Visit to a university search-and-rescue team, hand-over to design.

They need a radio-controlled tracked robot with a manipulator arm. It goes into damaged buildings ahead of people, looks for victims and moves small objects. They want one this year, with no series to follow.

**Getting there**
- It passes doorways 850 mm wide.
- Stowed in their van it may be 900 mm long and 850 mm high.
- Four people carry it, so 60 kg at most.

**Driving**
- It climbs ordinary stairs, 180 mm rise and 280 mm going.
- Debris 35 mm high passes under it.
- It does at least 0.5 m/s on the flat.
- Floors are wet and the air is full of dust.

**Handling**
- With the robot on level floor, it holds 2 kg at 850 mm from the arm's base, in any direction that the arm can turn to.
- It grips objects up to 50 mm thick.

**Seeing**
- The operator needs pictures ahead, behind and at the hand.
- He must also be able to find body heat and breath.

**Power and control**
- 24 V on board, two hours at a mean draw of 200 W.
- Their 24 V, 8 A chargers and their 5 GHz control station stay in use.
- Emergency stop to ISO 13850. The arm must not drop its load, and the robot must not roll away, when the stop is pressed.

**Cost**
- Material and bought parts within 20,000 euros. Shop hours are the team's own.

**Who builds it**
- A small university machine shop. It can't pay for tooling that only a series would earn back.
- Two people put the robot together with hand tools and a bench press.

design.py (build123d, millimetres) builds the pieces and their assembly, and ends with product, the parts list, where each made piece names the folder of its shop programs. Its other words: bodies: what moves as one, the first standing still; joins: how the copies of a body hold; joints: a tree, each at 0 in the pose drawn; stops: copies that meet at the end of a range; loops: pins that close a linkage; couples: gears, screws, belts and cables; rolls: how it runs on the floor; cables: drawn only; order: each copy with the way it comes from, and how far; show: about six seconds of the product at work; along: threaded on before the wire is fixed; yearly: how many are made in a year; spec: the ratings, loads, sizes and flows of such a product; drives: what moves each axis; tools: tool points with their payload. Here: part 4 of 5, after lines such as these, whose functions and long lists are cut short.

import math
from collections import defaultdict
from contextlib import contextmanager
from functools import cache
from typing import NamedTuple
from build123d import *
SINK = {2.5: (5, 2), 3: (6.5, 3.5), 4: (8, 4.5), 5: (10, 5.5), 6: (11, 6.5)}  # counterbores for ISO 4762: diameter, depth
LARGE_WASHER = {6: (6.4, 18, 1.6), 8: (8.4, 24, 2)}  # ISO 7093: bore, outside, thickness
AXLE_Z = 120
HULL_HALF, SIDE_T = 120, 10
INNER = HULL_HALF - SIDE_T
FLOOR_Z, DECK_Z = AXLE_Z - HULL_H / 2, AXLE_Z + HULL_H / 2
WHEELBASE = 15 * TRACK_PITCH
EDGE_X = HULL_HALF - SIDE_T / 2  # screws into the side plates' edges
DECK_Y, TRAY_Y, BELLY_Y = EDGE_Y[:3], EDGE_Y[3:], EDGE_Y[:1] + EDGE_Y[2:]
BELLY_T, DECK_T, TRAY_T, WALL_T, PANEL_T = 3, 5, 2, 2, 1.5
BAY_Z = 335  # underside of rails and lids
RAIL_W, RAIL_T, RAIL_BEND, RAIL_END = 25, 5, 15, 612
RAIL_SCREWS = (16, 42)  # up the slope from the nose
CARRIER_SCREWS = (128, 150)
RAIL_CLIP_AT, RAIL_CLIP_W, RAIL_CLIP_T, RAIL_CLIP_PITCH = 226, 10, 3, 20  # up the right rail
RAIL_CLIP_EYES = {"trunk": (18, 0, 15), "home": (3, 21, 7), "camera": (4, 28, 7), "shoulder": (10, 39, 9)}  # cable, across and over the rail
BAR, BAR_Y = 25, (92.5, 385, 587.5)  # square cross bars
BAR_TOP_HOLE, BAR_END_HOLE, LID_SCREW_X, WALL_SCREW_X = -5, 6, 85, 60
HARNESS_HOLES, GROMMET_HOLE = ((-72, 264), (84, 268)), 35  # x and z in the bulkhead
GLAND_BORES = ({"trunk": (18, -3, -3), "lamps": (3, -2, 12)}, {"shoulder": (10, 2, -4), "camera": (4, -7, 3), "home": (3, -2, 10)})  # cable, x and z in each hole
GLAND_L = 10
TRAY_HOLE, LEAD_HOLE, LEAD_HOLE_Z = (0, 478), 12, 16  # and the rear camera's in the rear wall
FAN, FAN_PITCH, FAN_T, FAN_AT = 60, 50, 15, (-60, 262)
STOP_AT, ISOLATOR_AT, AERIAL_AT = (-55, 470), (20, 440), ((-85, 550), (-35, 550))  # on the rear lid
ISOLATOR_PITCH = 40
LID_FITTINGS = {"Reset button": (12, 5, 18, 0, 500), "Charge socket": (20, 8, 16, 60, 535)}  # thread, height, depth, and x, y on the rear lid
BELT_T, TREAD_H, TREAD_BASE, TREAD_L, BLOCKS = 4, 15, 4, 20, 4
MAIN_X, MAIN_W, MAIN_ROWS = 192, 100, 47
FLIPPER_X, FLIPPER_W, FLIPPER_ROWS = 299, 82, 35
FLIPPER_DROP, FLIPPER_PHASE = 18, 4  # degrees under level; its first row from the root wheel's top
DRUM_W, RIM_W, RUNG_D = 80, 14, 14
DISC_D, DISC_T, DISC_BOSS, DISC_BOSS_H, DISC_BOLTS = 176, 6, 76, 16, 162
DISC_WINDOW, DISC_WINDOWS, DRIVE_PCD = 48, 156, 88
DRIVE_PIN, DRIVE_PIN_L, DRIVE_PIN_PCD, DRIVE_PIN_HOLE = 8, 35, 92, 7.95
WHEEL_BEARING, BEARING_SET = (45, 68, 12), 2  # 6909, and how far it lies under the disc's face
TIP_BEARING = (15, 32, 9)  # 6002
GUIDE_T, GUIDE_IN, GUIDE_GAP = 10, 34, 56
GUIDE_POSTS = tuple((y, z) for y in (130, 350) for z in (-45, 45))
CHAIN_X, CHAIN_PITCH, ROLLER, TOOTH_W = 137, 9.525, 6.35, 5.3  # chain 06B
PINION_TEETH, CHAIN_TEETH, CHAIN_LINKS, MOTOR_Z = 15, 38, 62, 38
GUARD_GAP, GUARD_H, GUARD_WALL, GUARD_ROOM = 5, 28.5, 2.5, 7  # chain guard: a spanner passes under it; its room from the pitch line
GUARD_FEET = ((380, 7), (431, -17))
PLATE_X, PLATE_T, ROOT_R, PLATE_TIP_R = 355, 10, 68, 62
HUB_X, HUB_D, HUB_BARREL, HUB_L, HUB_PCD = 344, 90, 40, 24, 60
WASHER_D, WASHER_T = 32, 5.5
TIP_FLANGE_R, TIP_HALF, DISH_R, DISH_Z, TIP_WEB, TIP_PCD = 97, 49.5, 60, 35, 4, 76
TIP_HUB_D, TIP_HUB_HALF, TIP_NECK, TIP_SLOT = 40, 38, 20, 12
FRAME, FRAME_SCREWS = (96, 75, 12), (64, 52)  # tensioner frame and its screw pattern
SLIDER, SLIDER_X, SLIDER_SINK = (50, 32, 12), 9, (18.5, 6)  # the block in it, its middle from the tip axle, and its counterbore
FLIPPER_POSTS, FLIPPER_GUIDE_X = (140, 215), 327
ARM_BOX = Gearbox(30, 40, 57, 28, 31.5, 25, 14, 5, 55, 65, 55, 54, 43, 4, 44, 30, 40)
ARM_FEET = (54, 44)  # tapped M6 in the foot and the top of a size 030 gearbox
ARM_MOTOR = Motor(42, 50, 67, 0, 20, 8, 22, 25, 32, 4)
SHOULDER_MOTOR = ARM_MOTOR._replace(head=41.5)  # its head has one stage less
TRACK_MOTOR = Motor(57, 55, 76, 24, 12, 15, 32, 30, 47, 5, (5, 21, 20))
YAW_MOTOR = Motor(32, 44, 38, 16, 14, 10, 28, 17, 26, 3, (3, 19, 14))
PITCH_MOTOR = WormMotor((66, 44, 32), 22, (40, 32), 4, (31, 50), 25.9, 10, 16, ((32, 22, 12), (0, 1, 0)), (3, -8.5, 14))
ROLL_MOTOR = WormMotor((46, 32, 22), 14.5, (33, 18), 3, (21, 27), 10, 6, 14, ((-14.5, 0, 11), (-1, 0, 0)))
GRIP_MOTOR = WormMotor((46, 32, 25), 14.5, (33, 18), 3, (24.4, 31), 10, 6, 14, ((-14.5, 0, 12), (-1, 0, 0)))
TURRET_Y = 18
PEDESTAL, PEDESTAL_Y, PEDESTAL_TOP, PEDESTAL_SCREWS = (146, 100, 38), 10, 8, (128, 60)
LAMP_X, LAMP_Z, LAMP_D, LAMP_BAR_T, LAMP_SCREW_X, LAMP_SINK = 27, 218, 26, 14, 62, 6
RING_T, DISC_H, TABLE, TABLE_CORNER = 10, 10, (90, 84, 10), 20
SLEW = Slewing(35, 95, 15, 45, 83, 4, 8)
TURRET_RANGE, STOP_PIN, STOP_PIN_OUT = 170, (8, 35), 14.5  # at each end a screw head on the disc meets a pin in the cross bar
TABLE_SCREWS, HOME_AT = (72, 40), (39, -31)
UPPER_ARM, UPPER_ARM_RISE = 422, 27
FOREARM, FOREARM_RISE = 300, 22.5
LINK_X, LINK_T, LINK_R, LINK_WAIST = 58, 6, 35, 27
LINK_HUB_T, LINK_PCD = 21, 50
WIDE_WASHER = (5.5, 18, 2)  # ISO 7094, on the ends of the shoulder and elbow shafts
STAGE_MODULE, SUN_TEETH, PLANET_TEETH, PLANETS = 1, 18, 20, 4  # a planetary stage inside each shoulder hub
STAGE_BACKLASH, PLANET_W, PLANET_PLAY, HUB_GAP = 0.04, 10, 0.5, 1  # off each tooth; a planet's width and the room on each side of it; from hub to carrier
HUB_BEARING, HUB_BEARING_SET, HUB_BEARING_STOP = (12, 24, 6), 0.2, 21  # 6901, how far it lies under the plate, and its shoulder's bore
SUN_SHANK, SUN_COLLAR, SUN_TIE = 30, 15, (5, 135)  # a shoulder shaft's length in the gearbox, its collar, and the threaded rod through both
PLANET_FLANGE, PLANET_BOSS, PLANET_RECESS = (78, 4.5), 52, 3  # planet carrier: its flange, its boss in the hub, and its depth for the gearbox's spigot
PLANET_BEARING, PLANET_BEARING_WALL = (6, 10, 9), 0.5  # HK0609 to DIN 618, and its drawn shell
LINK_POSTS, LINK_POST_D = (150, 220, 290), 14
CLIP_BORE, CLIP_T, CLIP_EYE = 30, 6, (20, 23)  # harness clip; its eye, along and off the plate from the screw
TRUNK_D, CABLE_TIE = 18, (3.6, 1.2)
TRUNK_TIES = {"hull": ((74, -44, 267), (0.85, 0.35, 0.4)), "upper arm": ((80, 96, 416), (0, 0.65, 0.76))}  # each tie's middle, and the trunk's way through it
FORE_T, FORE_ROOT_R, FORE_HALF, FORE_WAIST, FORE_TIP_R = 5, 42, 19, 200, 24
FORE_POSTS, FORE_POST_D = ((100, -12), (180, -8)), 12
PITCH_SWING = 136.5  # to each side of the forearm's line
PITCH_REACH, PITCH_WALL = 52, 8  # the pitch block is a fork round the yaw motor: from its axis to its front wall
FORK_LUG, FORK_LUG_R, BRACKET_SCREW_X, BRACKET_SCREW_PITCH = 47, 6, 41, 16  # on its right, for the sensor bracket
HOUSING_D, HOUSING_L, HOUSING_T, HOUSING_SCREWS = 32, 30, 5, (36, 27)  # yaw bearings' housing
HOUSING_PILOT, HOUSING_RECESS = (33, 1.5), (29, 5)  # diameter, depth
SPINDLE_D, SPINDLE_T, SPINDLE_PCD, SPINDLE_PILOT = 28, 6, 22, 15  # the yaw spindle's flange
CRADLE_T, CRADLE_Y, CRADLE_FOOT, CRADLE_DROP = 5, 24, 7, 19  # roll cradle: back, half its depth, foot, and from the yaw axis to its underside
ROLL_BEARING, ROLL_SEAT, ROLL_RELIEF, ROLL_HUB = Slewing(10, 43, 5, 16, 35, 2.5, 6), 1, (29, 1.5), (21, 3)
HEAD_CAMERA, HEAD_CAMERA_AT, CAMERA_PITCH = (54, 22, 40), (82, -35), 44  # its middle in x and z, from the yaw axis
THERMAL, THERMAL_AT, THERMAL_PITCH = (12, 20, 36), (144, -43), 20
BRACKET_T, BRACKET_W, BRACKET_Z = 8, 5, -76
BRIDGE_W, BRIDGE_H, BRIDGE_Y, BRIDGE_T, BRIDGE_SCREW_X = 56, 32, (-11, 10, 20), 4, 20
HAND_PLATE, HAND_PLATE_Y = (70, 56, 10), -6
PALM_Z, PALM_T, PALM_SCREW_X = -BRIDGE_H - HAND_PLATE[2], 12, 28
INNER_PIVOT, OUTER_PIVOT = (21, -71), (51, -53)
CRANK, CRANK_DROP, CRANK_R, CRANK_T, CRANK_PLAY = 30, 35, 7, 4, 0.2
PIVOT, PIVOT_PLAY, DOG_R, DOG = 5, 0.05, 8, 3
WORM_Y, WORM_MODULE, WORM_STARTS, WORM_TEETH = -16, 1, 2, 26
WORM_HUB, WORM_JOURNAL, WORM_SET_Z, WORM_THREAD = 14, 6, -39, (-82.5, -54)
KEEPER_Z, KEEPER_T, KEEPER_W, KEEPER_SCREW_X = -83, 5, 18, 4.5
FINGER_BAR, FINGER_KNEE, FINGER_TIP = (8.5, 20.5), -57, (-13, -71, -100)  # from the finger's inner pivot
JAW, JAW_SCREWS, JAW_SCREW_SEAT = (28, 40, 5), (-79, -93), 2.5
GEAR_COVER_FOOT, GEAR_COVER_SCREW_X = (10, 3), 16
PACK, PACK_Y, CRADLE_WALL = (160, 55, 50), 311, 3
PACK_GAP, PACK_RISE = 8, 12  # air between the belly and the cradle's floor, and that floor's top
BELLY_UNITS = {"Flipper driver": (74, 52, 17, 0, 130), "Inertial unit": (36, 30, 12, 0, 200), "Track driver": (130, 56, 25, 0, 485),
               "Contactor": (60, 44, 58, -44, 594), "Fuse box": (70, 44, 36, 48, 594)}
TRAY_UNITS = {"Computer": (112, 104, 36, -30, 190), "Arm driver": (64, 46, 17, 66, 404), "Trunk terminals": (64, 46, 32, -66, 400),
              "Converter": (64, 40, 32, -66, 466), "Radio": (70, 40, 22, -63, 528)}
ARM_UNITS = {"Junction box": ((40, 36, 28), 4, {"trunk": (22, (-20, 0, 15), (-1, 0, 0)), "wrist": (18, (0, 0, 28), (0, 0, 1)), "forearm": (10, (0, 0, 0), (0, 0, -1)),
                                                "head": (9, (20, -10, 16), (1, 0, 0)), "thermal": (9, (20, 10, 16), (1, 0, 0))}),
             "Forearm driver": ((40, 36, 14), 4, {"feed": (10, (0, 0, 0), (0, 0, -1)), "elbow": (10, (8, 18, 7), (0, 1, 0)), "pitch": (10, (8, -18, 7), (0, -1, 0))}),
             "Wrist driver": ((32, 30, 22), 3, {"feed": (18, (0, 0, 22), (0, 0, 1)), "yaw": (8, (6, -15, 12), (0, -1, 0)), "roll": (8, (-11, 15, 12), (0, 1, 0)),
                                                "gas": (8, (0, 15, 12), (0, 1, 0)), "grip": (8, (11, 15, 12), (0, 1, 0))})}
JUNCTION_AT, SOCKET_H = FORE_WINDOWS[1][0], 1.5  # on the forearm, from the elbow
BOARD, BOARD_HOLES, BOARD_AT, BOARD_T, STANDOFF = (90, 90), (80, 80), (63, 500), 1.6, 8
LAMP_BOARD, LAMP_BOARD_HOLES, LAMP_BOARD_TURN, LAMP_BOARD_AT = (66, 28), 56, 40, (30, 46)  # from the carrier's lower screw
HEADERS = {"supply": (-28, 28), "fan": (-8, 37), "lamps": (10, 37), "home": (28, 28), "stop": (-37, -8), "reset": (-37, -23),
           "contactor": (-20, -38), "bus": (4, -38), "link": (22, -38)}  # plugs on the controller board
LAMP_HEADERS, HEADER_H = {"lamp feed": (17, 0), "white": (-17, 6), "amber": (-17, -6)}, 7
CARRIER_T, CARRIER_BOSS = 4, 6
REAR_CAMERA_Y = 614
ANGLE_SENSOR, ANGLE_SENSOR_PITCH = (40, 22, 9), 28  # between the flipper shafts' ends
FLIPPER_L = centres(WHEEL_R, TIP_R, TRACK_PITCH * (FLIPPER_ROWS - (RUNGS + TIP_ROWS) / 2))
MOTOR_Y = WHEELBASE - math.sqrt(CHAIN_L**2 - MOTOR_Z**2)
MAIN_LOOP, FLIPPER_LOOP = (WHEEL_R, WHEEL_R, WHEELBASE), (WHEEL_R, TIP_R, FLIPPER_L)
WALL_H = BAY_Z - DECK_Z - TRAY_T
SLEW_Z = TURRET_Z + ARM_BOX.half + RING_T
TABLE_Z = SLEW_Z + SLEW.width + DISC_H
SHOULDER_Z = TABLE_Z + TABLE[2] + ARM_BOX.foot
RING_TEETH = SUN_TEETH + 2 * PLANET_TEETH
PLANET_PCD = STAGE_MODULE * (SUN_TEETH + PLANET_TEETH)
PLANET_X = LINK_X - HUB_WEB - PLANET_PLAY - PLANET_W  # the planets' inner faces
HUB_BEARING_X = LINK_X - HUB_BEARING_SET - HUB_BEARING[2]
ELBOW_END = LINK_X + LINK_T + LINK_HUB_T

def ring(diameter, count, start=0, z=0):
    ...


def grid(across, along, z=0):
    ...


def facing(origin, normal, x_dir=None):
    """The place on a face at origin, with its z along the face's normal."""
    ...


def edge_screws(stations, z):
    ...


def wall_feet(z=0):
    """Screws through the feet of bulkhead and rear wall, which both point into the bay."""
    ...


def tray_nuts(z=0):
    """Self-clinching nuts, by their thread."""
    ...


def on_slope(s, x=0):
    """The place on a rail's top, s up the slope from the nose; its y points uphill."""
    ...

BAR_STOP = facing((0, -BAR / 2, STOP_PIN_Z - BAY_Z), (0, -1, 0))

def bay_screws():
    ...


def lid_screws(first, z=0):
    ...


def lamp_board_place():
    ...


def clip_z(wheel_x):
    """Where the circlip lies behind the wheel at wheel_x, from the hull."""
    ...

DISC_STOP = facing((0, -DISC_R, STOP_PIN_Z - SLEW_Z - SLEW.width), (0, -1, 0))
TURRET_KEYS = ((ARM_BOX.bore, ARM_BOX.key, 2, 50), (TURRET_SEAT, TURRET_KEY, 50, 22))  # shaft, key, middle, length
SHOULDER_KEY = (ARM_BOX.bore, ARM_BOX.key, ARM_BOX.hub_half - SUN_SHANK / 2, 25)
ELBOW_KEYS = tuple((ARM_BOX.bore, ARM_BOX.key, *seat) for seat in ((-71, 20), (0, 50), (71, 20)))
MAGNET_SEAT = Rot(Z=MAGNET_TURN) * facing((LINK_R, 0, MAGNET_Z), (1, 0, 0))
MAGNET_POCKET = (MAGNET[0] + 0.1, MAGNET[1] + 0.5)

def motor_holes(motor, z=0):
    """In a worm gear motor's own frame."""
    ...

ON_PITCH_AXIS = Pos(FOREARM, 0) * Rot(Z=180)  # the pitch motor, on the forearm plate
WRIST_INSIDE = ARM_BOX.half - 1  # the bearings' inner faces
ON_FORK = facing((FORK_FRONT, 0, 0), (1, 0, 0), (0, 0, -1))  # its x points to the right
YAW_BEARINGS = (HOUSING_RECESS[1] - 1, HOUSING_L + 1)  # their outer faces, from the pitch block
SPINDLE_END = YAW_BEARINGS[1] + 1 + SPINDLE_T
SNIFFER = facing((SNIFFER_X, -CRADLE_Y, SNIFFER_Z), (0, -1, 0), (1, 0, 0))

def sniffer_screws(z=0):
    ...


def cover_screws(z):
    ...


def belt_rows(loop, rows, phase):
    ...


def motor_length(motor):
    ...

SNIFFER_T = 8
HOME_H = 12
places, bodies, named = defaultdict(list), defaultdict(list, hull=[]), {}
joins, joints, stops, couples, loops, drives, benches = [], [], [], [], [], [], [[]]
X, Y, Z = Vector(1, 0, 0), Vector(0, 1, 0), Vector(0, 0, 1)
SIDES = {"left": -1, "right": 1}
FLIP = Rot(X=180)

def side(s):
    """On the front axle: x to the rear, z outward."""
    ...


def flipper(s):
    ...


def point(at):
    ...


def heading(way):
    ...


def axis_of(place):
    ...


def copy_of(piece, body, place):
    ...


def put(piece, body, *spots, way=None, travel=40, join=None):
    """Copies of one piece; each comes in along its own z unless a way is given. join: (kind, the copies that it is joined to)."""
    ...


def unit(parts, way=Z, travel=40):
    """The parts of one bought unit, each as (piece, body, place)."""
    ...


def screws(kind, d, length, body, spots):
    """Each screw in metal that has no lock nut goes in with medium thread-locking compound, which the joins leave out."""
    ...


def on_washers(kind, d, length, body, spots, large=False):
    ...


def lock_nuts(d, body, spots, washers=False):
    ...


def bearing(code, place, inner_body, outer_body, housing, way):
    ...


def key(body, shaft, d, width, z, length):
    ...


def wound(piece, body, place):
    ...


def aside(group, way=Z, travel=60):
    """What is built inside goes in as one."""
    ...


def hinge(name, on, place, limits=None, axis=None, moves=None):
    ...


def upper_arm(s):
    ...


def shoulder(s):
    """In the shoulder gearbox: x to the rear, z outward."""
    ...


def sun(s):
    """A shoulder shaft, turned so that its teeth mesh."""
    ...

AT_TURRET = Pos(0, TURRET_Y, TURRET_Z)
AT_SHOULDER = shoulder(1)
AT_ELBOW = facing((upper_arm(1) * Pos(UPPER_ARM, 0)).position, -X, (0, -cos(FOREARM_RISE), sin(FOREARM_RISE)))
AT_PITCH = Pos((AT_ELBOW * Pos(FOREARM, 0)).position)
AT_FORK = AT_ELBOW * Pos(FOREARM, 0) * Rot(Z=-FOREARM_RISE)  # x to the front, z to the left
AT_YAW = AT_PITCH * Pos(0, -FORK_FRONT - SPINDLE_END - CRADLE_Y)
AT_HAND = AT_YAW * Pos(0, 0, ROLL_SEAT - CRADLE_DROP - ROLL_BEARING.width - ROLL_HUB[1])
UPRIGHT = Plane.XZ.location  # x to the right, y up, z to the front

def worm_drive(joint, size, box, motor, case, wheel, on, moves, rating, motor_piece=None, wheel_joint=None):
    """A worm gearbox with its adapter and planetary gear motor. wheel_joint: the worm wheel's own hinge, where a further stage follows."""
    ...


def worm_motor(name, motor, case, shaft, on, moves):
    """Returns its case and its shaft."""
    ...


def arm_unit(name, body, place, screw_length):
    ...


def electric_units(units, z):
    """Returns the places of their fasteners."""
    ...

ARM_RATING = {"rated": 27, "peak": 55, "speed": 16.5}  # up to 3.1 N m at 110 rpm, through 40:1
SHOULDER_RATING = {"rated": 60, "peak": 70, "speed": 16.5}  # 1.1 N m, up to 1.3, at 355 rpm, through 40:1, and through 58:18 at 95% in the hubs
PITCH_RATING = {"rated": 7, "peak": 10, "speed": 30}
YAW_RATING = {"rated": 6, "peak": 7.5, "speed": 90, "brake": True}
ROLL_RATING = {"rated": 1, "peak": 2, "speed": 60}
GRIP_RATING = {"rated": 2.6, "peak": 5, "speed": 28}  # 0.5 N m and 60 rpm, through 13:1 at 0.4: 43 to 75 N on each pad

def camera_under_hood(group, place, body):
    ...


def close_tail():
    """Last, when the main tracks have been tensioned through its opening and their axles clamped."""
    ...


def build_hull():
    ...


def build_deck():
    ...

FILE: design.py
def build_bay():
    top = DECK_Z + TRAY_T
    bulkhead, rear_wall = Pos(0, BAR_Y[0] + BAR / 2, top), Pos(0, BAR_Y[2] - BAR / 2, top) * Rot(Z=180)
    with aside("tray", Y, 130):
        tray = put("Tray", "hull", Pos(0, 0, DECK_Z))
        for d, spots in tray_nuts(DECK_Z).items():
            put(f"Clinch nut M{d}", "hull", *[p * FLIP for p in spots], travel=10, join=("press", tray))
        put("Tray grommet", "hull", Pos(*TRAY_HOLE, DECK_Z), travel=10)
        put("Bulkhead", "hull", bulkhead)
        for piece, (x, z) in zip(("Trunk gland", "Lead gland"), HARNESS_HOLES):
            put(piece, "hull", Pos(x, bulkhead.position.Y, z) * Rot(X=-90), way=-Y, travel=15)
        back = put("Rear wall", "hull", rear_wall)
        put("Lead grommet", "hull", rear_wall * Pos(0, 0, LEAD_HOLE_Z) * Rot(X=-90), travel=10)
        screws("Button", 4, 8, "hull", sum(wall_feet(top + WALL_T), []))
        fan = Pos(FAN_AT[0], rear_wall.position.Y - WALL_T, FAN_AT[1]) * Rot(X=90)
        put("Fan", "hull", fan, travel=20)
        put("Fan guard", "hull", fan * Pos(0, 0, FAN_T), travel=20)
        screws("Button", 4, 25, "hull", [fan * p * FLIP for p in grid(FAN_PITCH, FAN_PITCH, -WALL_T)])
        lock_nuts(4, "hull", [fan * p for p in grid(FAN_PITCH, FAN_PITCH, FAN_T + PANEL_T)])
        put("Fan filter", "hull", fan * Pos(0, 0, -WALL_T) * FLIP, travel=20, join=("glue", back))
        screws("Button", 4, 8, "hull", electric_units(TRAY_UNITS, top))
        corners = [Pos(*BOARD_AT, top) * p for p in grid(*BOARD_HOLES)]
        put("Board spacer", "hull", *corners)
        put("Controller board", "hull", Pos(*BOARD_AT, top + STANDOFF))
        screws("Cap", 3, 16, "hull", [p * Pos(0, 0, STANDOFF + BOARD_T) for p in corners])
        camera_under_hood("rear hood", Pos(0, REAR_CAMERA_Y, top) * Rot(Z=180), "hull")
    screws("Button", 5, 12, "hull", edge_screws(TRAY_Y, top))
    with aside("front bar"):
        front = Pos(0, BAR_Y[0], BAY_Z)
        bar = put("Cross bar", "hull", front)
        named["stop pin"] = put(f"Dowel {STOP_PIN[0]}x{STOP_PIN[1]}", "hull", front * BAR_STOP * Pos(0, 0, STOP_PIN_OUT - STOP_PIN[1]), join=("press", bar))
    put("Cross bar", "hull", Pos(0, BAR_Y[2], BAY_Z))
    screws("Button", 4, 10, "hull", [wall * facing((x, WALL_T, WALL_H - BAR / 2), Y) for wall in (bulkhead, rear_wall) for x in (-WALL_SCREW_X, WALL_SCREW_X)])
    put("Cross bar", "hull", Pos(0, BAR_Y[1], BAY_Z))
    for s in SIDES.values():
        put("Bay side", "hull", facing((s * (HULL_HALF + PANEL_T / 2) - PANEL_T / 2, 0, 0), X, Y), way=X * s, travel=15)
        screws("Button", 4, 10, "hull", [facing((s * (HULL_HALF + PANEL_T), y, z), X * s) for y, z in bay_screws()])
    for x in (-EDGE_X, EDGE_X):
        rail, inward = put("Rail", "hull", Pos(x, 0, 0)), -x / EDGE_X
        screws("Black", 5, 12, "hull", [on_slope(s, x) for s in RAIL_SCREWS] + [Pos(x, y + BAR_TOP_HOLE, BAY_Z + RAIL_T) for y in BAR_Y])
        seal = facing((x + inward * RAIL_W / 2, (BAR_Y[0] + BAR_Y[2]) / 2, BAY_Z + RAIL_T / 2), -X * inward, Y)
        put("Lid seal", "hull", seal, way=X * inward, travel=10, join=("glue", rail))
    named["rail clip"] = clip = on_slope(RAIL_CLIP_AT, EDGE_X)
    put("Rail clip", "hull", clip)
    screws("Button", 4, 8, "hull", [clip * p for p in grid(0, RAIL_CLIP_PITCH, RAIL_CLIP_T)])
    carrier = on_slope(CARRIER_SCREWS[0], -EDGE_X)
    put("Board carrier", "hull", carrier)
    on_washers("Button", 4, 10, "hull", [carrier * Pos(0, s - CARRIER_SCREWS[0], CARRIER_T) for s in CARRIER_SCREWS])
    named["lamp board"] = board = carrier * lamp_board_place() * Pos(0, 0, CARRIER_T + CARRIER_BOSS)
    put("Lamp board", "hull", board)
    put("Tapping screw 2.9x9.5", "hull", *[board * p for p in grid(LAMP_BOARD_HOLES, 0, BOARD_T)], travel=12)
    lid = BAY_Z + PANEL_T
    with aside("rear lid"):
        put("Rear lid", "hull", Pos(0, 0, BAY_Z))
        put("Stop button", "hull", Pos(*STOP_AT, lid))
        put("Stop contacts", "hull", Pos(*STOP_AT, BAY_Z), way=-Z)
        put("Isolator", "hull", Pos(*ISOLATOR_AT, BAY_Z), way=-Z)
        screws("Button", 4, 8, "hull", [Pos(*ISOLATOR_AT) * p for p in grid(ISOLATOR_PITCH, 0, lid)])
        put("Aerial", "hull", *[Pos(*at, lid) for at in AERIAL_AT])
        put("Nut M6", "hull", *[Pos(*at, BAY_Z) * FLIP for at in AERIAL_AT])
        for piece, (*_, x, y) in LID_FITTINGS.items():
            put(piece, "hull", Pos(x, y, lid))
            put(f"{piece} nut", "hull", Pos(x, y, BAY_Z) * FLIP)
    put("Battery hatch", "hull", Pos(0, 0, BAY_Z))
    screws("Button", 4, 10, "hull", lid_screws(0, lid) + lid_screws(1, lid))


def cage_wheel(group, s, x, y, body, driven=False):
    """Cage, discs and bearings; returns the cage."""
    middle = facing((s * x, y, AXLE_Z), X * s, Z)
    with aside(group, X * s, 2 * DRUM_W + 60):
        cage = put("Wheel cage", body, middle)
        put("Wheel tie", body, *[middle * p for p in ring(DISC_BOLTS, 4, 45, DISC_T - DRUM_W / 2)], travel=DRUM_W)
        faces = [middle * turn * Pos(0, 0, DRUM_W / 2) for turn in (Pos(), FLIP)]
        for face in faces:
            with aside(f"disc {len(places['Wheel disc']) + 1}", axis_of(face), 25):
                bearing("6909", face * Pos(0, 0, -BEARING_SET - WHEEL_BEARING[2]), "hull", body, put("Wheel disc", body, face), axis_of(face))
            if face is faces[0]:
                put("Wheel tube", body, face * Pos(0, 0, -DISC_BOSS_H) * FLIP, travel=DRUM_W)
        screws("Cap", 5, 80, body, [face * p for face in faces for p in ring(DISC_BOLTS, 2, 45)])
        if driven:
            wheel = middle * Pos(0, 0, CHAIN_X - x)
            named[body] = put("Chain wheel", body, wheel, way=-X * s)
            screws("Button", 6, 25, body, [wheel * p * FLIP for p in ring(DRIVE_PCD, 4, 0, -TOOTH_W / 2)])
    return cage


def track(size, body, place, loop, rows, phase, out):
    belt = wound(f"{size} belt", body, place)
    put(f"{size} tread", body, *[place * row * Pos(BELT_T / 2, 0) * Rot(Y=90) for row in belt_rows(loop, rows, phase)], way=out, travel=MAIN_W, join=("glue", belt))
    return belt


def build_main_track(name, s):
    out, rear, front = X * s, f"{name} track", f"{name} front wheel"
    driver = cage_wheel(f"{name} rear wheel", s, MAIN_X, WHEELBASE, rear, driven=True)
    put("Circlip 45", "hull", side(s) * Pos(WHEELBASE, 0, HULL_HALF + clip_z(MAIN_X)), travel=10)
    chain = wound("Chain", "hull", named[f"{name} chain"])  # closed by its connecting link
    guard = side(s) * Pos(0, 0, HULL_HALF)
    put("Chain guard", "hull", guard, way=Plane(named[f"{name} chain"]).x_dir, travel=200)
    on_washers("Button", 4, 16, "hull", [guard * Pos(*at, GUARD_GAP + 2) for at in GUARD_FEET])
    idler = cage_wheel(f"{name} idler", s, MAIN_X, 0, front)
    inner = HULL_HALF + GUIDE_IN
    outer, posts = inner + GUIDE_T + GUIDE_GAP, lambda z: [side(s) * Pos(*at, z) for at in GUIDE_POSTS]
    put("Inner guide post", "hull", *posts(HULL_HALF))
    put("Track guide", "hull", side(s) * Pos(0, 0, inner))
    put("Large washer M8", "hull", *posts(inner + GUIDE_T))
    put("Outer guide post", "hull", *posts(inner + GUIDE_T + LARGE_WASHER[8][2]))
    put("Track guide", "hull", side(s) * Pos(0, 0, outer))
    on_washers("Cap", 8, 120, "hull", posts(outer + GUIDE_T), large=True)
    belt = track("Main", "hull", side(1) * Pos(0, 0, s * MAIN_X), MAIN_LOOP, MAIN_ROWS, 0, out)
    hinge(rear, "hull", side(s) * Pos(WHEELBASE, 0, MAIN_X), axis=X)
    hinge(front, "hull", side(s) * Pos(0, 0, MAIN_X), axis=X)
    couples.append({"follows": front, "drive": rear, "between": [idler, driver], "belt": belt})
    couples.append({"follows": f"{name} pinion", "drive": rear, "between": [named[f"{name} pinion"], named[rear]], "belt": chain})
    named[f"{name} driver"] = driver


def build_flipper(name, s):
    out, arm, front, tip_wheel = X * s, f"{name} flipper", f"{name} front wheel", f"{name} tip wheel"
    middle = side(s) * Pos(0, 0, (MAIN_X + FLIPPER_X) / 2)
    with aside(f"{name} coupling", out, 130):
        spacer = put("Coupling spacer", front, middle)
        put(f"Dowel {DRIVE_PIN}x{DRIVE_PIN_L}", front, *[middle * p for p in ring(DRIVE_PIN_PCD, 4, 45, -DRIVE_PIN_L / 2)], join=("press", spacer))
    root = cage_wheel(f"{name} root wheel", s, FLIPPER_X, 0, front)
    put("Circlip 45", "hull", side(s) * Pos(0, 0, HULL_HALF + clip_z(FLIPPER_X)), travel=10)
    plate = flipper(s) * Pos(0, 0, PLATE_X)
    tip, wheel = plate * Pos(FLIPPER_L, 0), flipper(s) * Pos(FLIPPER_L, 0, FLIPPER_X)
    with aside(f"{name} flipper frame", out, 130):
        put("Flipper plate", arm, plate)
        put("Flipper hub", arm, flipper(s) * Pos(0, 0, HUB_X), way=-out)
        screws("Black", 6, 20, arm, [plate * p for p in ring(HUB_PCD, 6, 30, PLATE_T)])
        guide = flipper(s) * Pos(0, 0, FLIPPER_GUIDE_X)
        put("Flipper guide post", arm, *[plate * Pos(x, 0) * FLIP for x in FLIPPER_POSTS])
        put("Flipper guide", arm, guide, way=-out)
        on_washers("Button", 8, 40, arm, [guide * Pos(x, 0) * FLIP for x in FLIPPER_POSTS], large=True)
        put("Tensioner frame", arm, tip * Pos(0, 0, PLATE_T))
        screws("Cap", 5, 16, arm, [tip * p for p in grid(*FRAME_SCREWS, PLATE_T + FRAME[2] - SINK[5][1])])
        put("Tensioner block", arm, tip * Pos(0, 0, PLATE_T))
        screws("Black", 6, 25, arm, [tip * Pos(FRAME[0] / 2, 0, PLATE_T + FRAME[2] / 2) * Rot(Y=90)])
        put("Tip axle", arm, tip, way=-out)
        screws("Button", 10, 20, arm, [tip * Pos(0, 0, PLATE_T + SLIDER[2] - SLIDER_SINK[1])])
        with aside(f"{name} tip", -out, 100):
            hub = put("Tip hub", tip_wheel, wheel)
            bearing("6002", wheel * Pos(0, 0, -TIP_HUB_HALF), arm, tip_wheel, hub, -out)
            put("Tip spacer", arm, wheel * Pos(0, 0, TIP_BEARING[2] - TIP_HUB_HALF), travel=2 * TIP_HUB_HALF)
            bearing("6002", wheel * Pos(0, 0, TIP_HUB_HALF - TIP_BEARING[2]), arm, tip_wheel, hub, out)
            half = put("Tip wheel half", tip_wheel, wheel, wheel * FLIP)[0]
            on_washers("Cap", 5, 80, tip_wheel, [wheel * p for p in ring(TIP_PCD, 5, 0, DISH_Z)])
            lock_nuts(5, tip_wheel, [wheel * p * FLIP for p in ring(TIP_PCD, 5, 0, -DISH_Z)], washers=True)
        on_washers("Button", 6, 12, arm, [wheel * Pos(0, 0, -TIP_HUB_HALF) * FLIP], large=True)
    put("End washer", arm, flipper(s) * Pos(0, 0, HUB_X + HUB_L))
    screws("Sunk", 8, 20, arm, [flipper(s) * Pos(0, 0, HUB_X + HUB_L + WASHER_T)])
    belt = track("Flipper", arm, flipper(-1) * Pos(0, 0, -s * FLIPPER_X), FLIPPER_LOOP, FLIPPER_ROWS, FLIPPER_PHASE, out)
    hinge(tip_wheel, arm, wheel, axis=X)
    couples.append({"follows": tip_wheel, "drive": front, "between": [half, root], "belt": belt})


def build_slew():
    slew = Pos(0, TURRET_Y, SLEW_Z)
    put("Turret ring", "hull", slew * Pos(0, 0, -RING_T))
    screws("Cap", 6, 12, "hull", [slew * p for p in ring(ARM_BOX.pcd, 4, 45, -SINK[6][1])])
    with aside("turret shaft", travel=70):
        put("Turret shaft", "turret", AT_TURRET)
        for seat in TURRET_KEYS:
            key("turret", AT_TURRET, *seat)
    unit([("Slew bearing outer ring", "hull", slew), ("Slew bearing inner ring", "turret", slew)])
    screws("Cap", 4, 20, "hull", [slew * p for p in SLEW.outer_holes(SLEW.width - SINK[4][1])])


def build_turret():
    slew, table = Pos(0, TURRET_Y, SLEW_Z), Pos(0, TURRET_Y, TABLE_Z)
    put("Turret disc", "turret", slew * Pos(0, 0, SLEW.width))
    screws("Cap", 4, 16, "turret", [table * p for p in SLEW.inner_holes(-SINK[4][1])])
    head = screws("Cap", 5, 12, "turret", [slew * Pos(0, 0, SLEW.width) * DISC_STOP])
    stops.extend({"joint": "turret", "at": s * TURRET_RANGE, "between": [head, named["stop pin"]]} for s in SIDES.values())
    with aside("shoulder drive"):
        worm_drive("shoulder", "Arm", ARM_BOX, SHOULDER_MOTOR, AT_SHOULDER, sun(1), "turret", "shoulder suns", SHOULDER_RATING, "Shoulder motor", "shoulder suns")
        put("Turret table", "turret", table, way=-Z)
        screws("Cap", 6, 12, "turret", [table * p * FLIP for p in grid(*ARM_FEET[::-1], SINK[6][1])])
    screws("Cap", 5, 12, "turret", [table * p for p in grid(*TABLE_SCREWS, TABLE[2] - SINK[5][1])])
    for name, s in SIDES.items():
        flange = shoulder(s) * Pos(0, 0, ARM_BOX.half)
        with aside(f"{name} planet carrier", X * s, 20):
            carrier = put("Planet carrier", "turret", flange)
            put("Planet pin", "turret", *[flange * p for p in ring(PLANET_PCD, PLANETS, 0, PLANET_RECESS)], travel=20, join=("press", carrier))
        put("Carrier screw with thread lock", "turret", *[flange * p for p in ring(ARM_BOX.pcd, 4, 45, PLANET_FLANGE[1])], travel=18)
    put("Home sensor", "turret", table * Pos(*HOME_AT, TABLE[2]), way=-Y)
    screws("Cap", 3, 20, "turret", [table * Pos(*HOME_AT, TABLE[2] + HOME_H)])
    camera_under_hood("front hood", Pos(0, TURRET_Y - ARM_FEET[0] / 2, SHOULDER_Z + ARM_BOX.top), "turret")
    hinge("turret", "hull", slew, (-TURRET_RANGE, TURRET_RANGE))


def build_hand():
    """The gripper on its plate; two worm wheels swing the fingers' parallelograms."""
    plate, motor, worm = AT_HAND * Pos(0, 0, PALM_Z), AT_HAND * Pos(0, WORM_Y, -BRIDGE_H), AT_HAND * Pos(0, WORM_Y)
    put("Hand plate", "hand", plate)
    by = worm_motor("Grip motor", GRIP_MOTOR, motor, motor, "hand", "grip worm")
    screws("Cap", 3, 12, "hand", [motor * p * FLIP for p in motor_holes(GRIP_MOTOR, SINK[3][1] - HAND_PLATE[2])])
    screw = put("Gripper worm", "grip worm", worm, way=-Z)
    screws("Set", 3, 4, "grip worm", [worm * Pos(0, -6.5, WORM_SET_Z) * Rot(X=90)])
    put("Palm", "hand", AT_HAND * UPRIGHT, way=-Z)
    screws("Cap", 3, 12, "hand", [plate * Pos(x, 3, HAND_PLATE[2] - SINK[3][1]) for x in (-PALM_SCREW_X, PALM_SCREW_X)])
    keeper = AT_HAND * Pos(0, 0, KEEPER_Z - KEEPER_T)
    put("Worm keeper", "hand", keeper, way=-Z)
    screws("Cap", 3, 10, "hand", [keeper * p * FLIP for p in grid(2 * KEEPER_SCREW_X, 0)])
    layer, wheels = PALM_T / 2 + CRANK_PLAY + CRANK_T / 2, {}
    for name, s in SIDES.items():
        driver, follower, finger = f"{name} drive link", f"{name} outer link", f"{name} finger"
        at = lambda y, pivot: AT_HAND * Pos(0, y) * Rot(Z=90 - 90 * s) * UPRIGHT * Pos(*pivot)
        link = lambda y, pivot: at(y, pivot) * Rot(Z=-CRANK_DROP)
        pin = lambda pivot, r, y: Pos((link(y, pivot) * Pos(r, 0)).position) * UPRIGHT
        with aside(f"{name} worm wheel", X * s, 20):
            front = put("Drive link", driver, link(-layer, INNER_PIVOT))
            wheels[name] = put("Worm wheel", driver, at(WORM_Y, INNER_PIVOT), way=-Y)
            put("Dowel 3x14", driver, pin(INNER_PIVOT, DOG_R, -PALM_T / 2 - 0.3), join=("press", front, wheels[name]))
        inner = [front, put("Finger link", driver, link(layer, INNER_PIVOT), way=Y)]
        put("Dowel 5x32", driver, pin(INNER_PIVOT, 0, layer + CRANK_T / 2), join=("press", *inner, wheels[name]))
        outer = [put("Finger link", follower, link(y, OUTER_PIVOT), way=X * s) for y in (-layer, layer)]
        put("Dowel 5x20", follower, pin(OUTER_PIVOT, 0, 10), join=("press", *outer))
        knuckle = link(0, INNER_PIVOT) * Pos(CRANK, 0) * Rot(Z=CRANK_DROP)
        with aside(f"{name} finger and pad", -Z, 30):
            tip = knuckle * Pos(FINGER_TIP[0], sum(JAW_SCREWS) / 2) * Rot(Y=-90) * Rot(Z=90)
            put("Finger", finger, knuckle)
            jaw = put("Jaw", finger, tip)
            screws("Cap", 3, 20, finger, [knuckle * facing((JAW_SCREW_SEAT, y, 0), X) for y in JAW_SCREWS])
            put("Finger pad", finger, tip * Pos(0, 0, JAW[2]), join=("glue", jaw))
        put("Dowel 5x20", driver, pin(INNER_PIVOT, CRANK, 10), join=("press", *inner))
        put("Dowel 5x20", follower, pin(OUTER_PIVOT, CRANK, 10), join=("press", *outer))
        hinge("grip" if s > 0 else driver, "hand", at(0, INNER_PIVOT), (-57, CRANK_DROP) if s > 0 else None, moves=driver)
        hinge(follower, "hand", at(0, OUTER_PIVOT))
        hinge(finger, driver, knuckle)
        loops.append({"between": [finger, follower], "at": point(pin(OUTER_PIVOT, CRANK, 0).position), "axis": heading(Y)})
    put("Gear cover", "hand", plate, way=-Y)
    screws("Cap", 3, 8, "hand", [plate * p for p in cover_screws(-GEAR_COVER_FOOT[1])])
    hinge("grip worm", "hand", motor)
    ratio = WORM_TEETH / WORM_STARTS
    couples.append({"follows": "grip worm", "drive": "grip", "ratio": ratio, "between": [screw, wheels["right"]], "starts": WORM_STARTS})
    couples.append({"follows": "left drive link", "drive": "grip worm", "ratio": 1 / ratio, "between": [wheels["left"], screw], "starts": WORM_STARTS})
    drives.append({"joint": "grip", "by": by, **GRIP_RATING})


def build_roll():
    """The cradle with its motor, its bearing and the gas sensor, and the hand under it."""
    body, motor, slew = "yaw link", AT_YAW * Pos(0, 0, CRADLE_FOOT - CRADLE_DROP), AT_HAND * Pos(0, 0, ROLL_HUB[1])
    put("Roll cradle", body, AT_YAW, way=-Y)
    screws("Button", 3, 10, body, [AT_FORK * ON_FORK * p for p in ring(SPINDLE_PCD, 4, 45, SPINDLE_END + CRADLE_T)])
    drives.append({"joint": "wrist roll", "by": worm_motor("Roll motor", ROLL_MOTOR, motor, motor, body, "hand"), **ROLL_RATING})
    screws("Cap", 3, 8, body, [motor * p * FLIP for p in motor_holes(ROLL_MOTOR, ROLL_SEAT + SINK[3][1] - CRADLE_FOOT)])
    unit([("Roll bearing outer ring", body, slew), ("Roll bearing inner ring", "hand", slew)], -Z)
    screws("Cap", 2.5, 10, body, [slew * p * FLIP for p in ROLL_BEARING.outer_holes(0)])
    put("Gas sensor", body, AT_YAW * SNIFFER)
    screws("Cap", 2.5, 12, body, [AT_YAW * SNIFFER * p for p in sniffer_screws(SNIFFER_T)])
    put("Roll hub", "hand", AT_HAND, way=-Z)
    put("Hand bridge", "hand", AT_HAND, way=-Z)
    screws("Cap", 2.5, 12, "hand", [AT_HAND * p * FLIP for p in ROLL_BEARING.inner_holes(-BRIDGE_T)])
    with aside("gripper", -Z, 40):
        build_hand()
    screws("Cap", 4, 16, "hand", [AT_HAND * Pos(x, sum(BRIDGE_Y[1:]) / 2, PALM_Z) * FLIP for x in (-BRIDGE_SCREW_X, BRIDGE_SCREW_X)])
    hinge("wrist roll", body, AT_HAND, (-170, 170), Z, "hand")


def build_wrist():
    """The pitch block with the yaw drive and the cameras."""
    body, front, back = "pitch link", AT_FORK * ON_FORK, AT_PITCH * Pos(0, -PITCH_REACH)
    motor = front * Pos(0, 0, -PITCH_WALL)
    put("Pitch block", body, AT_FORK)
    with aside("yaw motor", Y, 110):
        drives.append({"joint": "wrist yaw", "by": unit([("Yaw motor", body, motor), ("Yaw motor shaft", "yaw link", motor)]), **YAW_RATING})
        key("yaw link", motor, YAW_MOTOR.shaft, *YAW_MOTOR.key)
    screws("Cap", 3, 10, body, [front * p for p in ring(YAW_MOTOR.pcd, 4, 45, -HOUSING_PILOT[1] - SINK[3][1])])
    with aside("yaw spindle", -Y, 30):
        housing = put("Yaw housing", body, front)
        bearing("F6803", front * Pos(0, 0, YAW_BEARINGS[0]), "yaw link", body, housing, Y)
        bearing("F6803", front * Pos(0, 0, YAW_BEARINGS[1]) * FLIP, "yaw link", body, housing, -Y)
        put("Yaw spindle", "yaw link", front)
        put("Circlip 17", "yaw link", front * Pos(0, 0, YAW_BEARINGS[0] - 1.05), way=Y, travel=10)
    screws("Cap", 3, 10, body, [front * p for p in grid(*HOUSING_SCREWS, HOUSING_T)])
    behind = lambda x, z: back * Pos(x, BRACKET_T, z) * Rot(X=-90)
    with aside("cameras", Y, 10):
        put("Sensor bracket", body, back * Pos(0, BRACKET_T) * UPRIGHT)
        for piece, (x, z) in (("Head camera", HEAD_CAMERA_AT), ("Thermal camera", THERMAL_AT)):
            put(piece, body, back * Pos(x, 0, z), way=-Y)
        screws("Cap", 2.5, 12, body, [behind(*THERMAL_AT) * p for p in grid(0, THERMAL_PITCH)])
        arm_unit("Wrist driver", body, behind(*HEAD_CAMERA_AT), 16)  # its screws hold the head camera too
    screws("Button", 4, 16, body, [behind(BRACKET_SCREW_X, 0) * p for p in grid(0, BRACKET_SCREW_PITCH)])
    build_roll()
    hinge("wrist pitch", "forearm", AT_PITCH, (-FOREARM_RISE - PITCH_SWING, PITCH_SWING - FOREARM_RISE), X, body)
    hinge("wrist yaw", body, front, (-90, 90), Y, "yaw link")


def build_forearm():
    body, outside = "forearm", ARM_BOX.half + FORE_T
    worm_drive("elbow", "Arm", ARM_BOX, ARM_MOTOR, AT_ELBOW, upper_arm(1) * Pos(UPPER_ARM, 0), body, "upper arm", ARM_RATING)
    motor, shaft = AT_ELBOW * ON_PITCH_AXIS * Pos(0, 0, outside), AT_FORK * Pos(0, 0, outside)
    for s, box in zip(SIDES.values(), ("Forearm driver", "Junction box")):
        turn = Pos() if s < 0 else FLIP
        with aside(f"forearm plate {len(places['Forearm plate']) + 1}", X * s, 20):
            plate = put("Forearm plate", body, AT_ELBOW * Pos(0, 0, min(-s * outside, -s * ARM_BOX.half)))
            bearing("F6803", AT_FORK * turn * Pos(0, 0, WRIST_INSIDE), "pitch link", body, plate, -X * s)
            arm_unit(box, body, AT_ELBOW * Pos(JUNCTION_AT, 0, -s * outside) * turn, 6)
            if s < 0:
                with aside("pitch motor", -X, 25):
                    drives.append({"joint": "wrist pitch", "by": worm_motor("Pitch motor", PITCH_MOTOR, motor, shaft, body, "pitch link"), **PITCH_RATING})
                    key("pitch link", shaft, PITCH_MOTOR.shaft, *PITCH_MOTOR.key)
                screws("Button", 4, 12, body, [motor * p * FLIP for p in motor_holes(PITCH_MOTOR, -FORE_T)])
        screws("Button", 6, 12, body, [AT_ELBOW * p * turn for p in ring(ARM_BOX.pcd, 4, 45, -s * outside)])
        if s < 0:
            put("Forearm post", body, *[AT_ELBOW * Pos(*at) for at in FORE_POSTS], way=X, travel=10)
        screws("Button", 5, 12, body, [AT_ELBOW * Pos(*at, -s * outside) * turn for at in FORE_POSTS])
        if s < 0:
            with aside("wrist", X, 25):
                build_wrist()
    elbow = upper_arm(1) * Pos(UPPER_ARM, 0)
    with aside("elbow shaft", X, 130):
        put("Elbow shaft", "upper arm", elbow)
        key("upper arm", elbow, *ELBOW_KEYS[1])
    put("Elbow spacer", "upper arm", *[upper_arm(s) * Pos(UPPER_ARM, 0, ARM_BOX.hub_half) for s in SIDES.values()], travel=60)
    for seat in ELBOW_KEYS[::2]:
        key("upper arm", elbow, *seat)

def build_shoulder():
    """On each side the worm wheel turns a sun, and four planets on fixed pins turn the hub, which is packed with grease."""
    body, suns = "upper arm", "shoulder suns"
    for (name, s), piece in zip(SIDES.items(), ("Shoulder hub", "Index hub")):
        out, cup, gears = X * s, upper_arm(s) * Pos(0, 0, LINK_X - LINK_HUB_T), {}
        with aside(f"{name} shoulder shaft", out):
            shaft = put("Shoulder shaft", suns, sun(s))
            key(suns, sun(s), *SHOULDER_KEY)
        for k, pin in enumerate(ring(PLANET_PCD, PLANETS, 0, PLANET_X)):
            planet, turn = f"{name} planet {k + 1}", (s * UPPER_ARM_RISE * RING_TEETH - 360 * k / PLANETS * (RING_TEETH - PLANET_TEETH)) / PLANET_TEETH
            place = shoulder(s) * pin * Rot(Z=turn)
            seat = place * Pos(0, 0, (PLANET_W - PLANET_BEARING[2]) / 2)
            with aside(planet, out, 20):
                gears[planet] = put("Planet gear", planet, place)
                shell, _ = unit([("Planet bearing shell", planet, seat), ("Planet bearing rollers", "turret", seat)], out, 20)
                joins.append([shell, gears[planet], "press"])
            hinge(planet, "turret", place, axis=X)
        with aside(piece.lower(), out):
            hub = put(piece, body, cup)
            bearing("6901", upper_arm(s) * Pos(0, 0, HUB_BEARING_X), suns, body, hub, out)
            if s > 0:
                put("Magnet", body, cup * MAGNET_SEAT * Pos(0, 0, -MAGNET_POCKET[1]), travel=10, join=("glue", hub))
        couples.extend({"follows": follower, "drive": "shoulder", "ratio": RING_TEETH / PLANET_TEETH, "between": [gear, hub]} for follower, gear in gears.items())
    couples.append({"follows": suns, "drive": planet, "ratio": -PLANET_TEETH / SUN_TEETH, "between": [shaft, gears[planet]]})
    left, right = (sun(s) * Pos(0, 0, HUB_BEARING_X + HUB_BEARING[2]) for s in SIDES.values())
    with aside("shoulder tie rod", X, SUN_TIE[1]):
        put("Shoulder tie rod", suns, sun(1) * Pos(0, 0, SUN_TIE[1] / 2))
        put("Wide washer M5", suns, right, travel=10)
        lock_nuts(SUN_TIE[0], suns, [right * Pos(0, 0, WIDE_WASHER[2])])
    put("Wide washer M5", suns, left, travel=10)
    lock_nuts(SUN_TIE[0], suns, [left * Pos(0, 0, WIDE_WASHER[2])])
    hinge(suns, "turret", AT_SHOULDER)


def build_arm():
    body, outside = "upper arm", LINK_X + LINK_T
    for name, s in SIDES.items():
        link, elbow = upper_arm(s), upper_arm(s) * Pos(UPPER_ARM, 0)
        with aside(f"{name} upper arm plate", X * s, 40):
            put("Upper arm plate", body, link * Pos(0, 0, LINK_X))
            put("Link hub", body, elbow * Pos(0, 0, outside))
            screws("Button", 5, 20, body, [elbow * p * FLIP for p in ring(LINK_PCD, 4, 45, LINK_X)])
        screws("Button", 5, 14, body, [link * p for p in ring(LINK_PCD, 4, 45, outside)])
        if s < 0:
            put("Upper arm post", body, *[upper_arm(1) * Pos(x, 0) for x in LINK_POSTS], travel=10)
        clipped = LINK_POSTS[1:] if s > 0 else ()
        screws("Button", 6, 16, body, [link * Pos(x, 0, outside) for x in LINK_POSTS if x not in clipped])
        put("Harness clip", body, *[link * Pos(x, 0, outside) for x in clipped])
        on_washers("Button", 6, 25, body, [link * Pos(x, 0, outside + CLIP_T) for x in clipped], large=True)
        if s < 0:
            with aside("forearm and hand", X, 40):
                build_forearm()
        put("Wide washer M5", body, elbow * Pos(0, 0, ELBOW_END), travel=10)
        screws("Button", 5, 12, body, [elbow * Pos(0, 0, ELBOW_END + WIDE_WASHER[2])])
    hinge("shoulder", "turret", AT_SHOULDER, (-2, 178), moves=body)
    hinge("elbow", body, AT_ELBOW, (-160, 10), X, "forearm")


build_hull()
build_deck()
build_slew()
build_bay()
for side_name, sign in SIDES.items():
    build_main_track(side_name, sign)
    build_flipper(side_name, sign)
close_tail()
build_turret()
build_shoulder()
build_arm()
for tied_to, (tie_at, tie_way) in TRUNK_TIES.items():
    benches[-1].append({"put": [copy_of("Cable tie", tied_to, facing(tie_at, tie_way))], "in_place": "tied"})


def tree(body="hull"):
    """The joints from the hull outward."""
    return [j for joint in joints if joint["on"] == body for j in (joint, *tree(joint["moves"]))]


# ================================================================ cables
class End(NamedTuple):
    """A socket or terminal, and the way that a lead leaves it."""
    body: str
    at: Vector
    out: Vector


def end(body, place, at=(0, 0, 0), out=Z):
    return End(body, (place * Pos(at)).position, axis_of(place * facing((0, 0, 0), out)))


def port(name, x, toward, rise=0.3):
    """A socket in the front (-1) or rear (1) row of an electric unit."""
    (_, width, height, *middle), floor = (BELLY_UNITS[name], FLOOR_Z) if name in BELLY_UNITS else (TRAY_UNITS[name], DECK_Z + TRAY_T)
    return end("hull", Pos(*middle, floor), (x, toward * width / 2, rise * height), Y * toward)


def header(name, along=0):
    """A plug on the controller board or the lamp board."""
    board, (x, y) = (Pos(*BOARD_AT, DECK_Z + TRAY_T + STANDOFF), HEADERS[name]) if name in HEADERS else (named["lamp board"], LAMP_HEADERS[name])
    return end("hull", board, (x, y + along, BOARD_T + HEADER_H))


def outlet(name, which):
    """A socket of a box on the arm."""
    (body, place), (_, at, out) = named[name], ARM_UNITS[name][2][which]
    return end(body, place * facing(at, out), (0, 0, SOCKET_H))


def cable(d, finish, first, *way):
    """From one end to another; a name among the points says which body carries those after it, and an End among them is a guide that it passes."""
    *between, last = way
    body, knots = first.body, [first]
    for entry in between:
        if isinstance(entry, str):
            body = entry
        else:
            knots.append(entry if isinstance(entry, End) else End(body, Vector(entry), None))
    knots.append(last._replace(out=-last.out))
    chords = [None, *[b.at - a.at for a, b in zip(knots, knots[1:])], None]
    ways = [(a.normalized() * b.length + b.normalized() * a.length).normalized() if knot.out is None else knot.out for knot, a, b in zip(knots, chords, chords[1:])]
    return {"d": d, "finish": finish, "through": [[knot.body, point(knot.at), heading(to)] for knot, to in zip(knots, ways)]}


def through_gland(hole, lead):
    (x, z), (_, across, up) = HARNESS_HOLES[hole], GLAND_BORES[hole][lead]
    return [end("hull", Pos(x + across, BAR_Y[0] + BAR / 2 + y, z + up), out=-Y) for y in (GLAND_L - 2, -4)]


def through_clip(station):
    return end("upper arm", upper_arm(1), (station + CLIP_EYE[0], 0, LINK_X + LINK_T + CLIP_EYE[1]), X)


def through_rail_clip(lead):
    _, x, z = RAIL_CLIP_EYES[lead]
    return [end("hull", named["rail clip"], (x, s * RAIL_CLIP_W / 2, z), Y) for s in (-1, 1)]


def through_tie(body):
    at, way = TRUNK_TIES[body]
    return end(body, Pos(at), out=way)


def pack(side_x, row, layer):
    return end("hull", Pos(0, PACK_Y, FLOOR_Z), (side_x * PACK[0] / 2, row * PACK[1] / 2, PACK_RISE + (layer + 0.5) * PACK[2]), X * side_x)


def track_plug(s, across):
    return end("hull", side(s) * Pos(MOTOR_Y, MOTOR_Z, INNER - motor_length(TRACK_MOTOR) - 4) * Rot(Z=45), (across, 0, 0), -Z)


def aerial_ends(x, y):
    _, _, height, _, radio_y = TRAY_UNITS["Radio"]
    return end("hull", Pos(x, radio_y, DECK_Z + TRAY_T + height)), end("hull", Pos(x, y, BAY_Z + PANEL_T - 9), out=-Z)


def lamp(s):
    return end("hull", Pos(LAMP_X * s, PEDESTAL_Y - PEDESTAL[1] / 2, LAMP_Z), out=Y)


def motor_socket(name, body):
    return end(body, named[name], (0, 0, SOCKET_H))


def sensor_lead(s):
    return end("hull", side(s), (ANGLE_SENSOR[0] / 2, 0, (WALL_T + ANGLE_SENSOR[2]) / 2), X)


def under_lid(name):
    _, _, depth, x, y = LID_FITTINGS[name]
    return end("hull", Pos(x, y, BAY_Z + PANEL_T - depth), out=-Z)


def stud(x):
    return end("hull", Pos(*ISOLATOR_AT, BAY_Z), (x, 0, -48), -Z)


def stop_terminal(block):
    """Each of the two contact blocks, left (-1) and right (1), takes a twin lead of its own."""
    return end("hull", Pos(*STOP_AT, BAY_Z), (5 * block, 14 * block, -45), -Z)


def motor_plug(joint, body="hull"):
    return end(body, named[joint], out=-Z)


BLUE, SLEEVED, RED, GREEN, GREY = "#2c3470 fabric", "black rubber", "red rubber", "#1f7a52 rubber", "grey rubber"
REAR_LEAD_Z = DECK_Z + TRAY_T + LEAD_HOLE_Z
# Rails. A red lead of 6 mm is one core of 10 mm2; those of 3 to 5 mm are flat twins, out and return, given by their thickness.
#   24 V, 60 A: four packs side by side (24 Ah), each on a fuse of 25 A, then main fuse and isolator. Every return ends on the fuse box's negative bus; the frame carries no current.
#   24 V drives: from the isolator through the contactor back to the fuse box. From there the track driver (2 x 30 A peak, on the main fuse),
#     the flipper driver (2 x 15 A, fuse 30 A), and on one fuse of 20 A the arm driver (2 x 7 A) and, by the trunk, the forearm and wrist drivers (2 x 5 A, 3 x 2 A).
#   12 V, 10 A: converter (fuse 7.5 A), fed from before the contactor, for computer, radio, controller board, lamps, fan and contactor coil.
#     Two cores of each CAN lead carry it on to every driver's logic and encoders, the inertial unit and the gas sensor. It stays on at a stop.
#   5 V USB from the computer for four cameras; 3.3 V made on the controller board.
#   The packs are charged together in the robot, through the socket in the rear lid (fuse 10 A). The fuses are reached by taking off the tail.
# Loads
#   Track motors: track driver, by three cores of 4 mm2; a second lead for each one's brake and encoder.
#   Flipper motors and their encoders, and an absolute angle sensor on each flipper shaft: flipper driver.
#   Turret and shoulder motors: arm driver; the shoulder's cable is the black loop. Every encoder of arm and hand is absolute, and the home sensor checks the folded pose.
#   The blue trunk takes 24 V, 12 V, CAN and USB to the junction box, which feeds the head and thermal cameras, the forearm driver (elbow and pitch motors)
#     and the wrist driver (yaw motor and its brake, roll and grip motors, gas sensor).
#   Front and rear cameras and radio: computer. Inertial unit and all drivers: CAN bus from the controller board.
#   When the inertial unit reads a tilt beyond 15 degrees, the board lets the arm only fold, and tracks and flippers stand still until it is folded.
#   Home sensor, fan and lamp board: controller board. Lamps: lamp board.
#   One contact of the stop button, the board's latching relay and its watchdog switch lie in series with the contactor's coil; the board reads the other contact
#     and the contactor's mirror contact. When the contactor drops, the spring brakes of tracks and yaw close, and worms alone hold all other axes:
#     shoulder, elbow and wrist pitch still lack their spring brakes.
#     Only the reset button arms it again after the stop button, and the board charges the drivers through a resistor before it closes.
cables = [
    cable(5, RED, pack(1, -1, 0), (102, 300, 78), (102, 335, 60), (101, 400, 52), (104, 480, 49), (72, 544, 52), port("Fuse box", 19, -1, 0.17)),
    cable(5, RED, pack(1, -1, 1), (101, 300, 130), (102, 335, 118), (105, 400, 96), (93, 480, 74), (70, 545, 63), port("Fuse box", 19, -1, 0.45)),
    cable(5, RED, pack(1, 1, 0), (102, 358, 78), (98, 400, 62), (86, 480, 56), (62, 545, 51), port("Fuse box", 10, -1, 0.17)),
    cable(5, RED, pack(1, 1, 1), (104, 356, 129), (96, 400, 112), (80, 479, 84), (61, 545, 65), port("Fuse box", 10, -1, 0.45)),
    cable(6, RED, port("Fuse box", 12, 1), (52, 640, 75), (33, 621, 110), (12, 531, 128), (7, 484, 172), (6, 479, 215), (24, 452, 255), stud(12)),
    cable(6, RED, stud(-12), (3, 457, 246), (-2, 470, 220), (-2, 473, 175), (-15, 503, 120), (-30, 543, 72), port("Contactor", 10, -1)),
    cable(6, RED, port("Contactor", 0, 1), (-25, 640, 61), (9, 640, 57), port("Fuse box", -20, 1)),
    cable(4, RED, port("Contactor", 18, -1, 0.5), (-13, 555, 72), (15, 555, 64), port("Fuse box", -20, -1, 0.45)),
    cable(6, RED, port("Fuse box", -20, -1, 0.17), port("Track driver", 28, 1)),
    cable(6, SLEEVED, port("Fuse box", -10, -1, 0.17), port("Track driver", 38, 1)),
    cable(5, RED, port("Fuse box", -12, -1, 0.45), (15, 520, 76), (-29, 524, 68), (-83, 522, 48), (-100, 487, 52), (-99, 444, 54), (-105, 384, 49), (-105, 309, 49), (-103, 250, 52), (-75, 202, 57), (-27, 185, 53),
          port("Flipper driver", -20, 1)),
    cable(4, RED, port("Fuse box", -5, -1, 0.45), (4, 530, 57), (14, 491, 133), (5, 472, 191), (41, 454, 237), (53, 445, 215), port("Arm driver", -14, 1)),
    cable(4, RED, port("Arm driver", -20, 1), (34, 445, 202), (-29, 443, 202), port("Trunk terminals", 20, 1, 0.15)),
    cable(4, RED, port("Fuse box", 2, -1, 0.45), (38, 529, 77), (9, 501, 158), (-11, 482, 197), (-14, 455, 234), (-34, 430, 221), port("Converter", 16, -1, 0.5)),
    cable(3, RED, port("Converter", 18, 1), port("Radio", 15, -1)),
    cable(3, RED, port("Converter", 8, 1), (-49, 502, 218), (-10, 510, 240), (25, 520, 238), header("supply")),
    cable(3, RED, port("Converter", -18, -1), (-95, 428, 216), (-112, 401, 246), (-107, 339, 257), (-110, 272, 219), (-83, 259, 209), port("Computer", -32, 1)),
    cable(4, RED, under_lid("Charge socket"), (51, 525, 284), (13, 494, 238), (10, 485, 190), (23, 510, 145), (53, 542, 95), port("Fuse box", 2, -1, 0.17)),
    cable(3, RED, header("stop", -2.5), (18, 484, 242), (-28, 460, 262), stop_terminal(-1)),
    cable(3, RED, header("stop", 2.5), (18, 494, 245), (-28, 486, 264), stop_terminal(1)),
    cable(3, RED, header("reset"), (22, 478, 265), under_lid("Reset button")),
    cable(5, GREY, header("contactor"), (32, 466, 238), (2, 482, 228), (-4, 486, 180), (-30, 538, 115), port("Contactor", -8, -1, 0.5)),
    cable(11, SLEEVED, port("Track driver", -38, 1), (-56, 552, 79), (-90, 517, 134), (-104, 440, 142), track_plug(1, -6)),
    cable(11, SLEEVED, port("Track driver", -10, 1), (15, 548, 87), (30, 541, 99), (49, 521, 107), (104, 452, 100), track_plug(-1, -6)),
    cable(4, SLEEVED, port("Track driver", -30, -1), (-45, 439, 58), (-74, 446, 90), (-81, 428, 150), track_plug(1, 8)),
    cable(4, SLEEVED, port("Track driver", 40, -1), (59, 437, 47), (69, 431, 50), track_plug(-1, 8)),
    *[cable(3, SLEEVED, sensor_lead(s), port("Flipper driver", 8 * s, -1)) for s in SIDES.values()],
    cable(6, SLEEVED, port("Flipper driver", -10, 1), (-23, 185, 63), (-59, 224, 109), (-71, 229, 145), motor_plug("left flipper")),
    cable(6, SLEEVED, port("Flipper driver", 10, 1), (22, 185, 64), (59, 225, 110), (71, 229, 145), motor_plug("right flipper")),
    cable(6, SLEEVED, port("Arm driver", 13, -1), (86, 353, 214), (102, 305, 250), (86, 258, 271), (49, 248, 269), motor_plug("turret")),
    cable(3, GREY, header("bus"), (67, 444, 246), (92, 445, 221), port("Arm driver", 4, 1)),
    cable(3, GREY, port("Arm driver", -6, 1), (48, 443, 204), (0, 445, 208), (-37, 439, 209), port("Trunk terminals", 12, 1)),
    cable(3, GREY, port("Trunk terminals", 2, 1), (-52, 442, 226), (-17, 459, 240), (-1, 481, 205), (2, 484, 140), (11, 528, 85), (12, 528, 58), port("Track driver", 12, 1)),
    cable(3, GREY, port("Track driver", -40, -1), (-62, 440, 49), (-90, 432, 49), (-97, 390, 49), (-100, 340, 56), (-101, 311, 57), (-96, 260, 56), (-70, 228, 54), (-25, 232, 50), port("Inertial unit", -5, 1)),
    cable(3, GREY, port("Inertial unit", 0, -1), port("Flipper driver", 0, 1)),
    cable(4, GREY, header("link"), (100, 450, 240), (112, 380, 214), (109, 290, 204), (67, 238, 206), (47, 254, 208), port("Computer", 36, 1)),
    cable(4, GREY, port("Trunk terminals", -6, -1), (-88, 351, 198), (-107, 323, 204), (-88, 250, 203), (-81, 254, 203), port("Computer", -20, 1)),
    cable(4, GREY, port("Radio", -18, -1), (-103, 482, 211), (-114, 463, 224), (-113, 410, 226), (-114, 350, 240), (-114, 300, 211), (-85, 248, 218), (-74, 255, 222), port("Computer", -8, 1, 0.5)),
    *[cable(3, SLEEVED, *aerial_ends(*at)) for at in AERIAL_AT],
    cable(3, SLEEVED, header("fan"), (28, 539, 245), (-10, 558, 257), end("hull", Pos(FAN_AT[0] + FAN / 2, BAR_Y[2] - BAR / 2 - WALL_T - FAN_T / 2, FAN_AT[1]), out=X)),
    cable(4, SLEEVED, end("hull", Pos(0, REAR_CAMERA_Y - 16, REAR_LEAD_Z), out=-Y), end("hull", Pos(0, BAR_Y[2] - BAR / 2 - 5, REAR_LEAD_Z), out=-Y), (30, 540, 256), (95, 480, 266), (112, 400, 244), (114, 330, 240),
          (106, 272, 220), (55, 238, 215), (31, 257, 219), port("Computer", 26, 1, 0.5)),
    # The turret's cables are held up to the rail clip. Above it each hangs in a loop, with slack for the whole turn; the blue trunk loops out at the elbow too.
    cable(TRUNK_D, BLUE, port("Trunk terminals", -20, -1, 0.35), (-104, 306, 220), (-90, 213, 252), *through_gland(0, "trunk"), (-72, 5, 256), (-24, -48, 249), (25, -56, 250),
          through_tie("hull"), (103, -24, 292), *through_rail_clip("trunk"), "turret", (115, 36, 337), through_tie("upper arm"),
          "upper arm", (76, 174, 462), (78, 218, 440), (84, 224, 373), (93, 162, 347), (103, 120, 410), (101, 131, 440), *map(through_clip, LINK_POSTS[1:]),
          (128, 365, 551), (157, 404, 553), (151, 512, 566), "forearm", (60, 511, 605), (41, 410, 626), (51, 355, 614), outlet("Junction box", "trunk")),
    cable(14, BLUE, outlet("Junction box", "wrist"), (113, 251, 597), (126, 205, 520), (117, 145, 494), (50, 78, 517), "pitch link", (-11, 107, 552), (-9, 151, 595), (49, 154, 640), outlet("Wrist driver", "feed")),
    cable(10, SLEEVED, port("Arm driver", 22, -1, 0.4), (104, 325, 220), (102, 231, 255), *through_gland(1, "shoulder"), (76, 4, 258), (97, -23, 268), (130, -23, 284), *through_rail_clip("shoulder"),
          "turret", (138, 75, 360), (114, 218, 379), (63, 302, 385), (102, 351, 390), (147, 295, 397), (102, 263, 401), (39, 268, 404), (11, 254, 407), motor_plug("shoulder", "turret")),
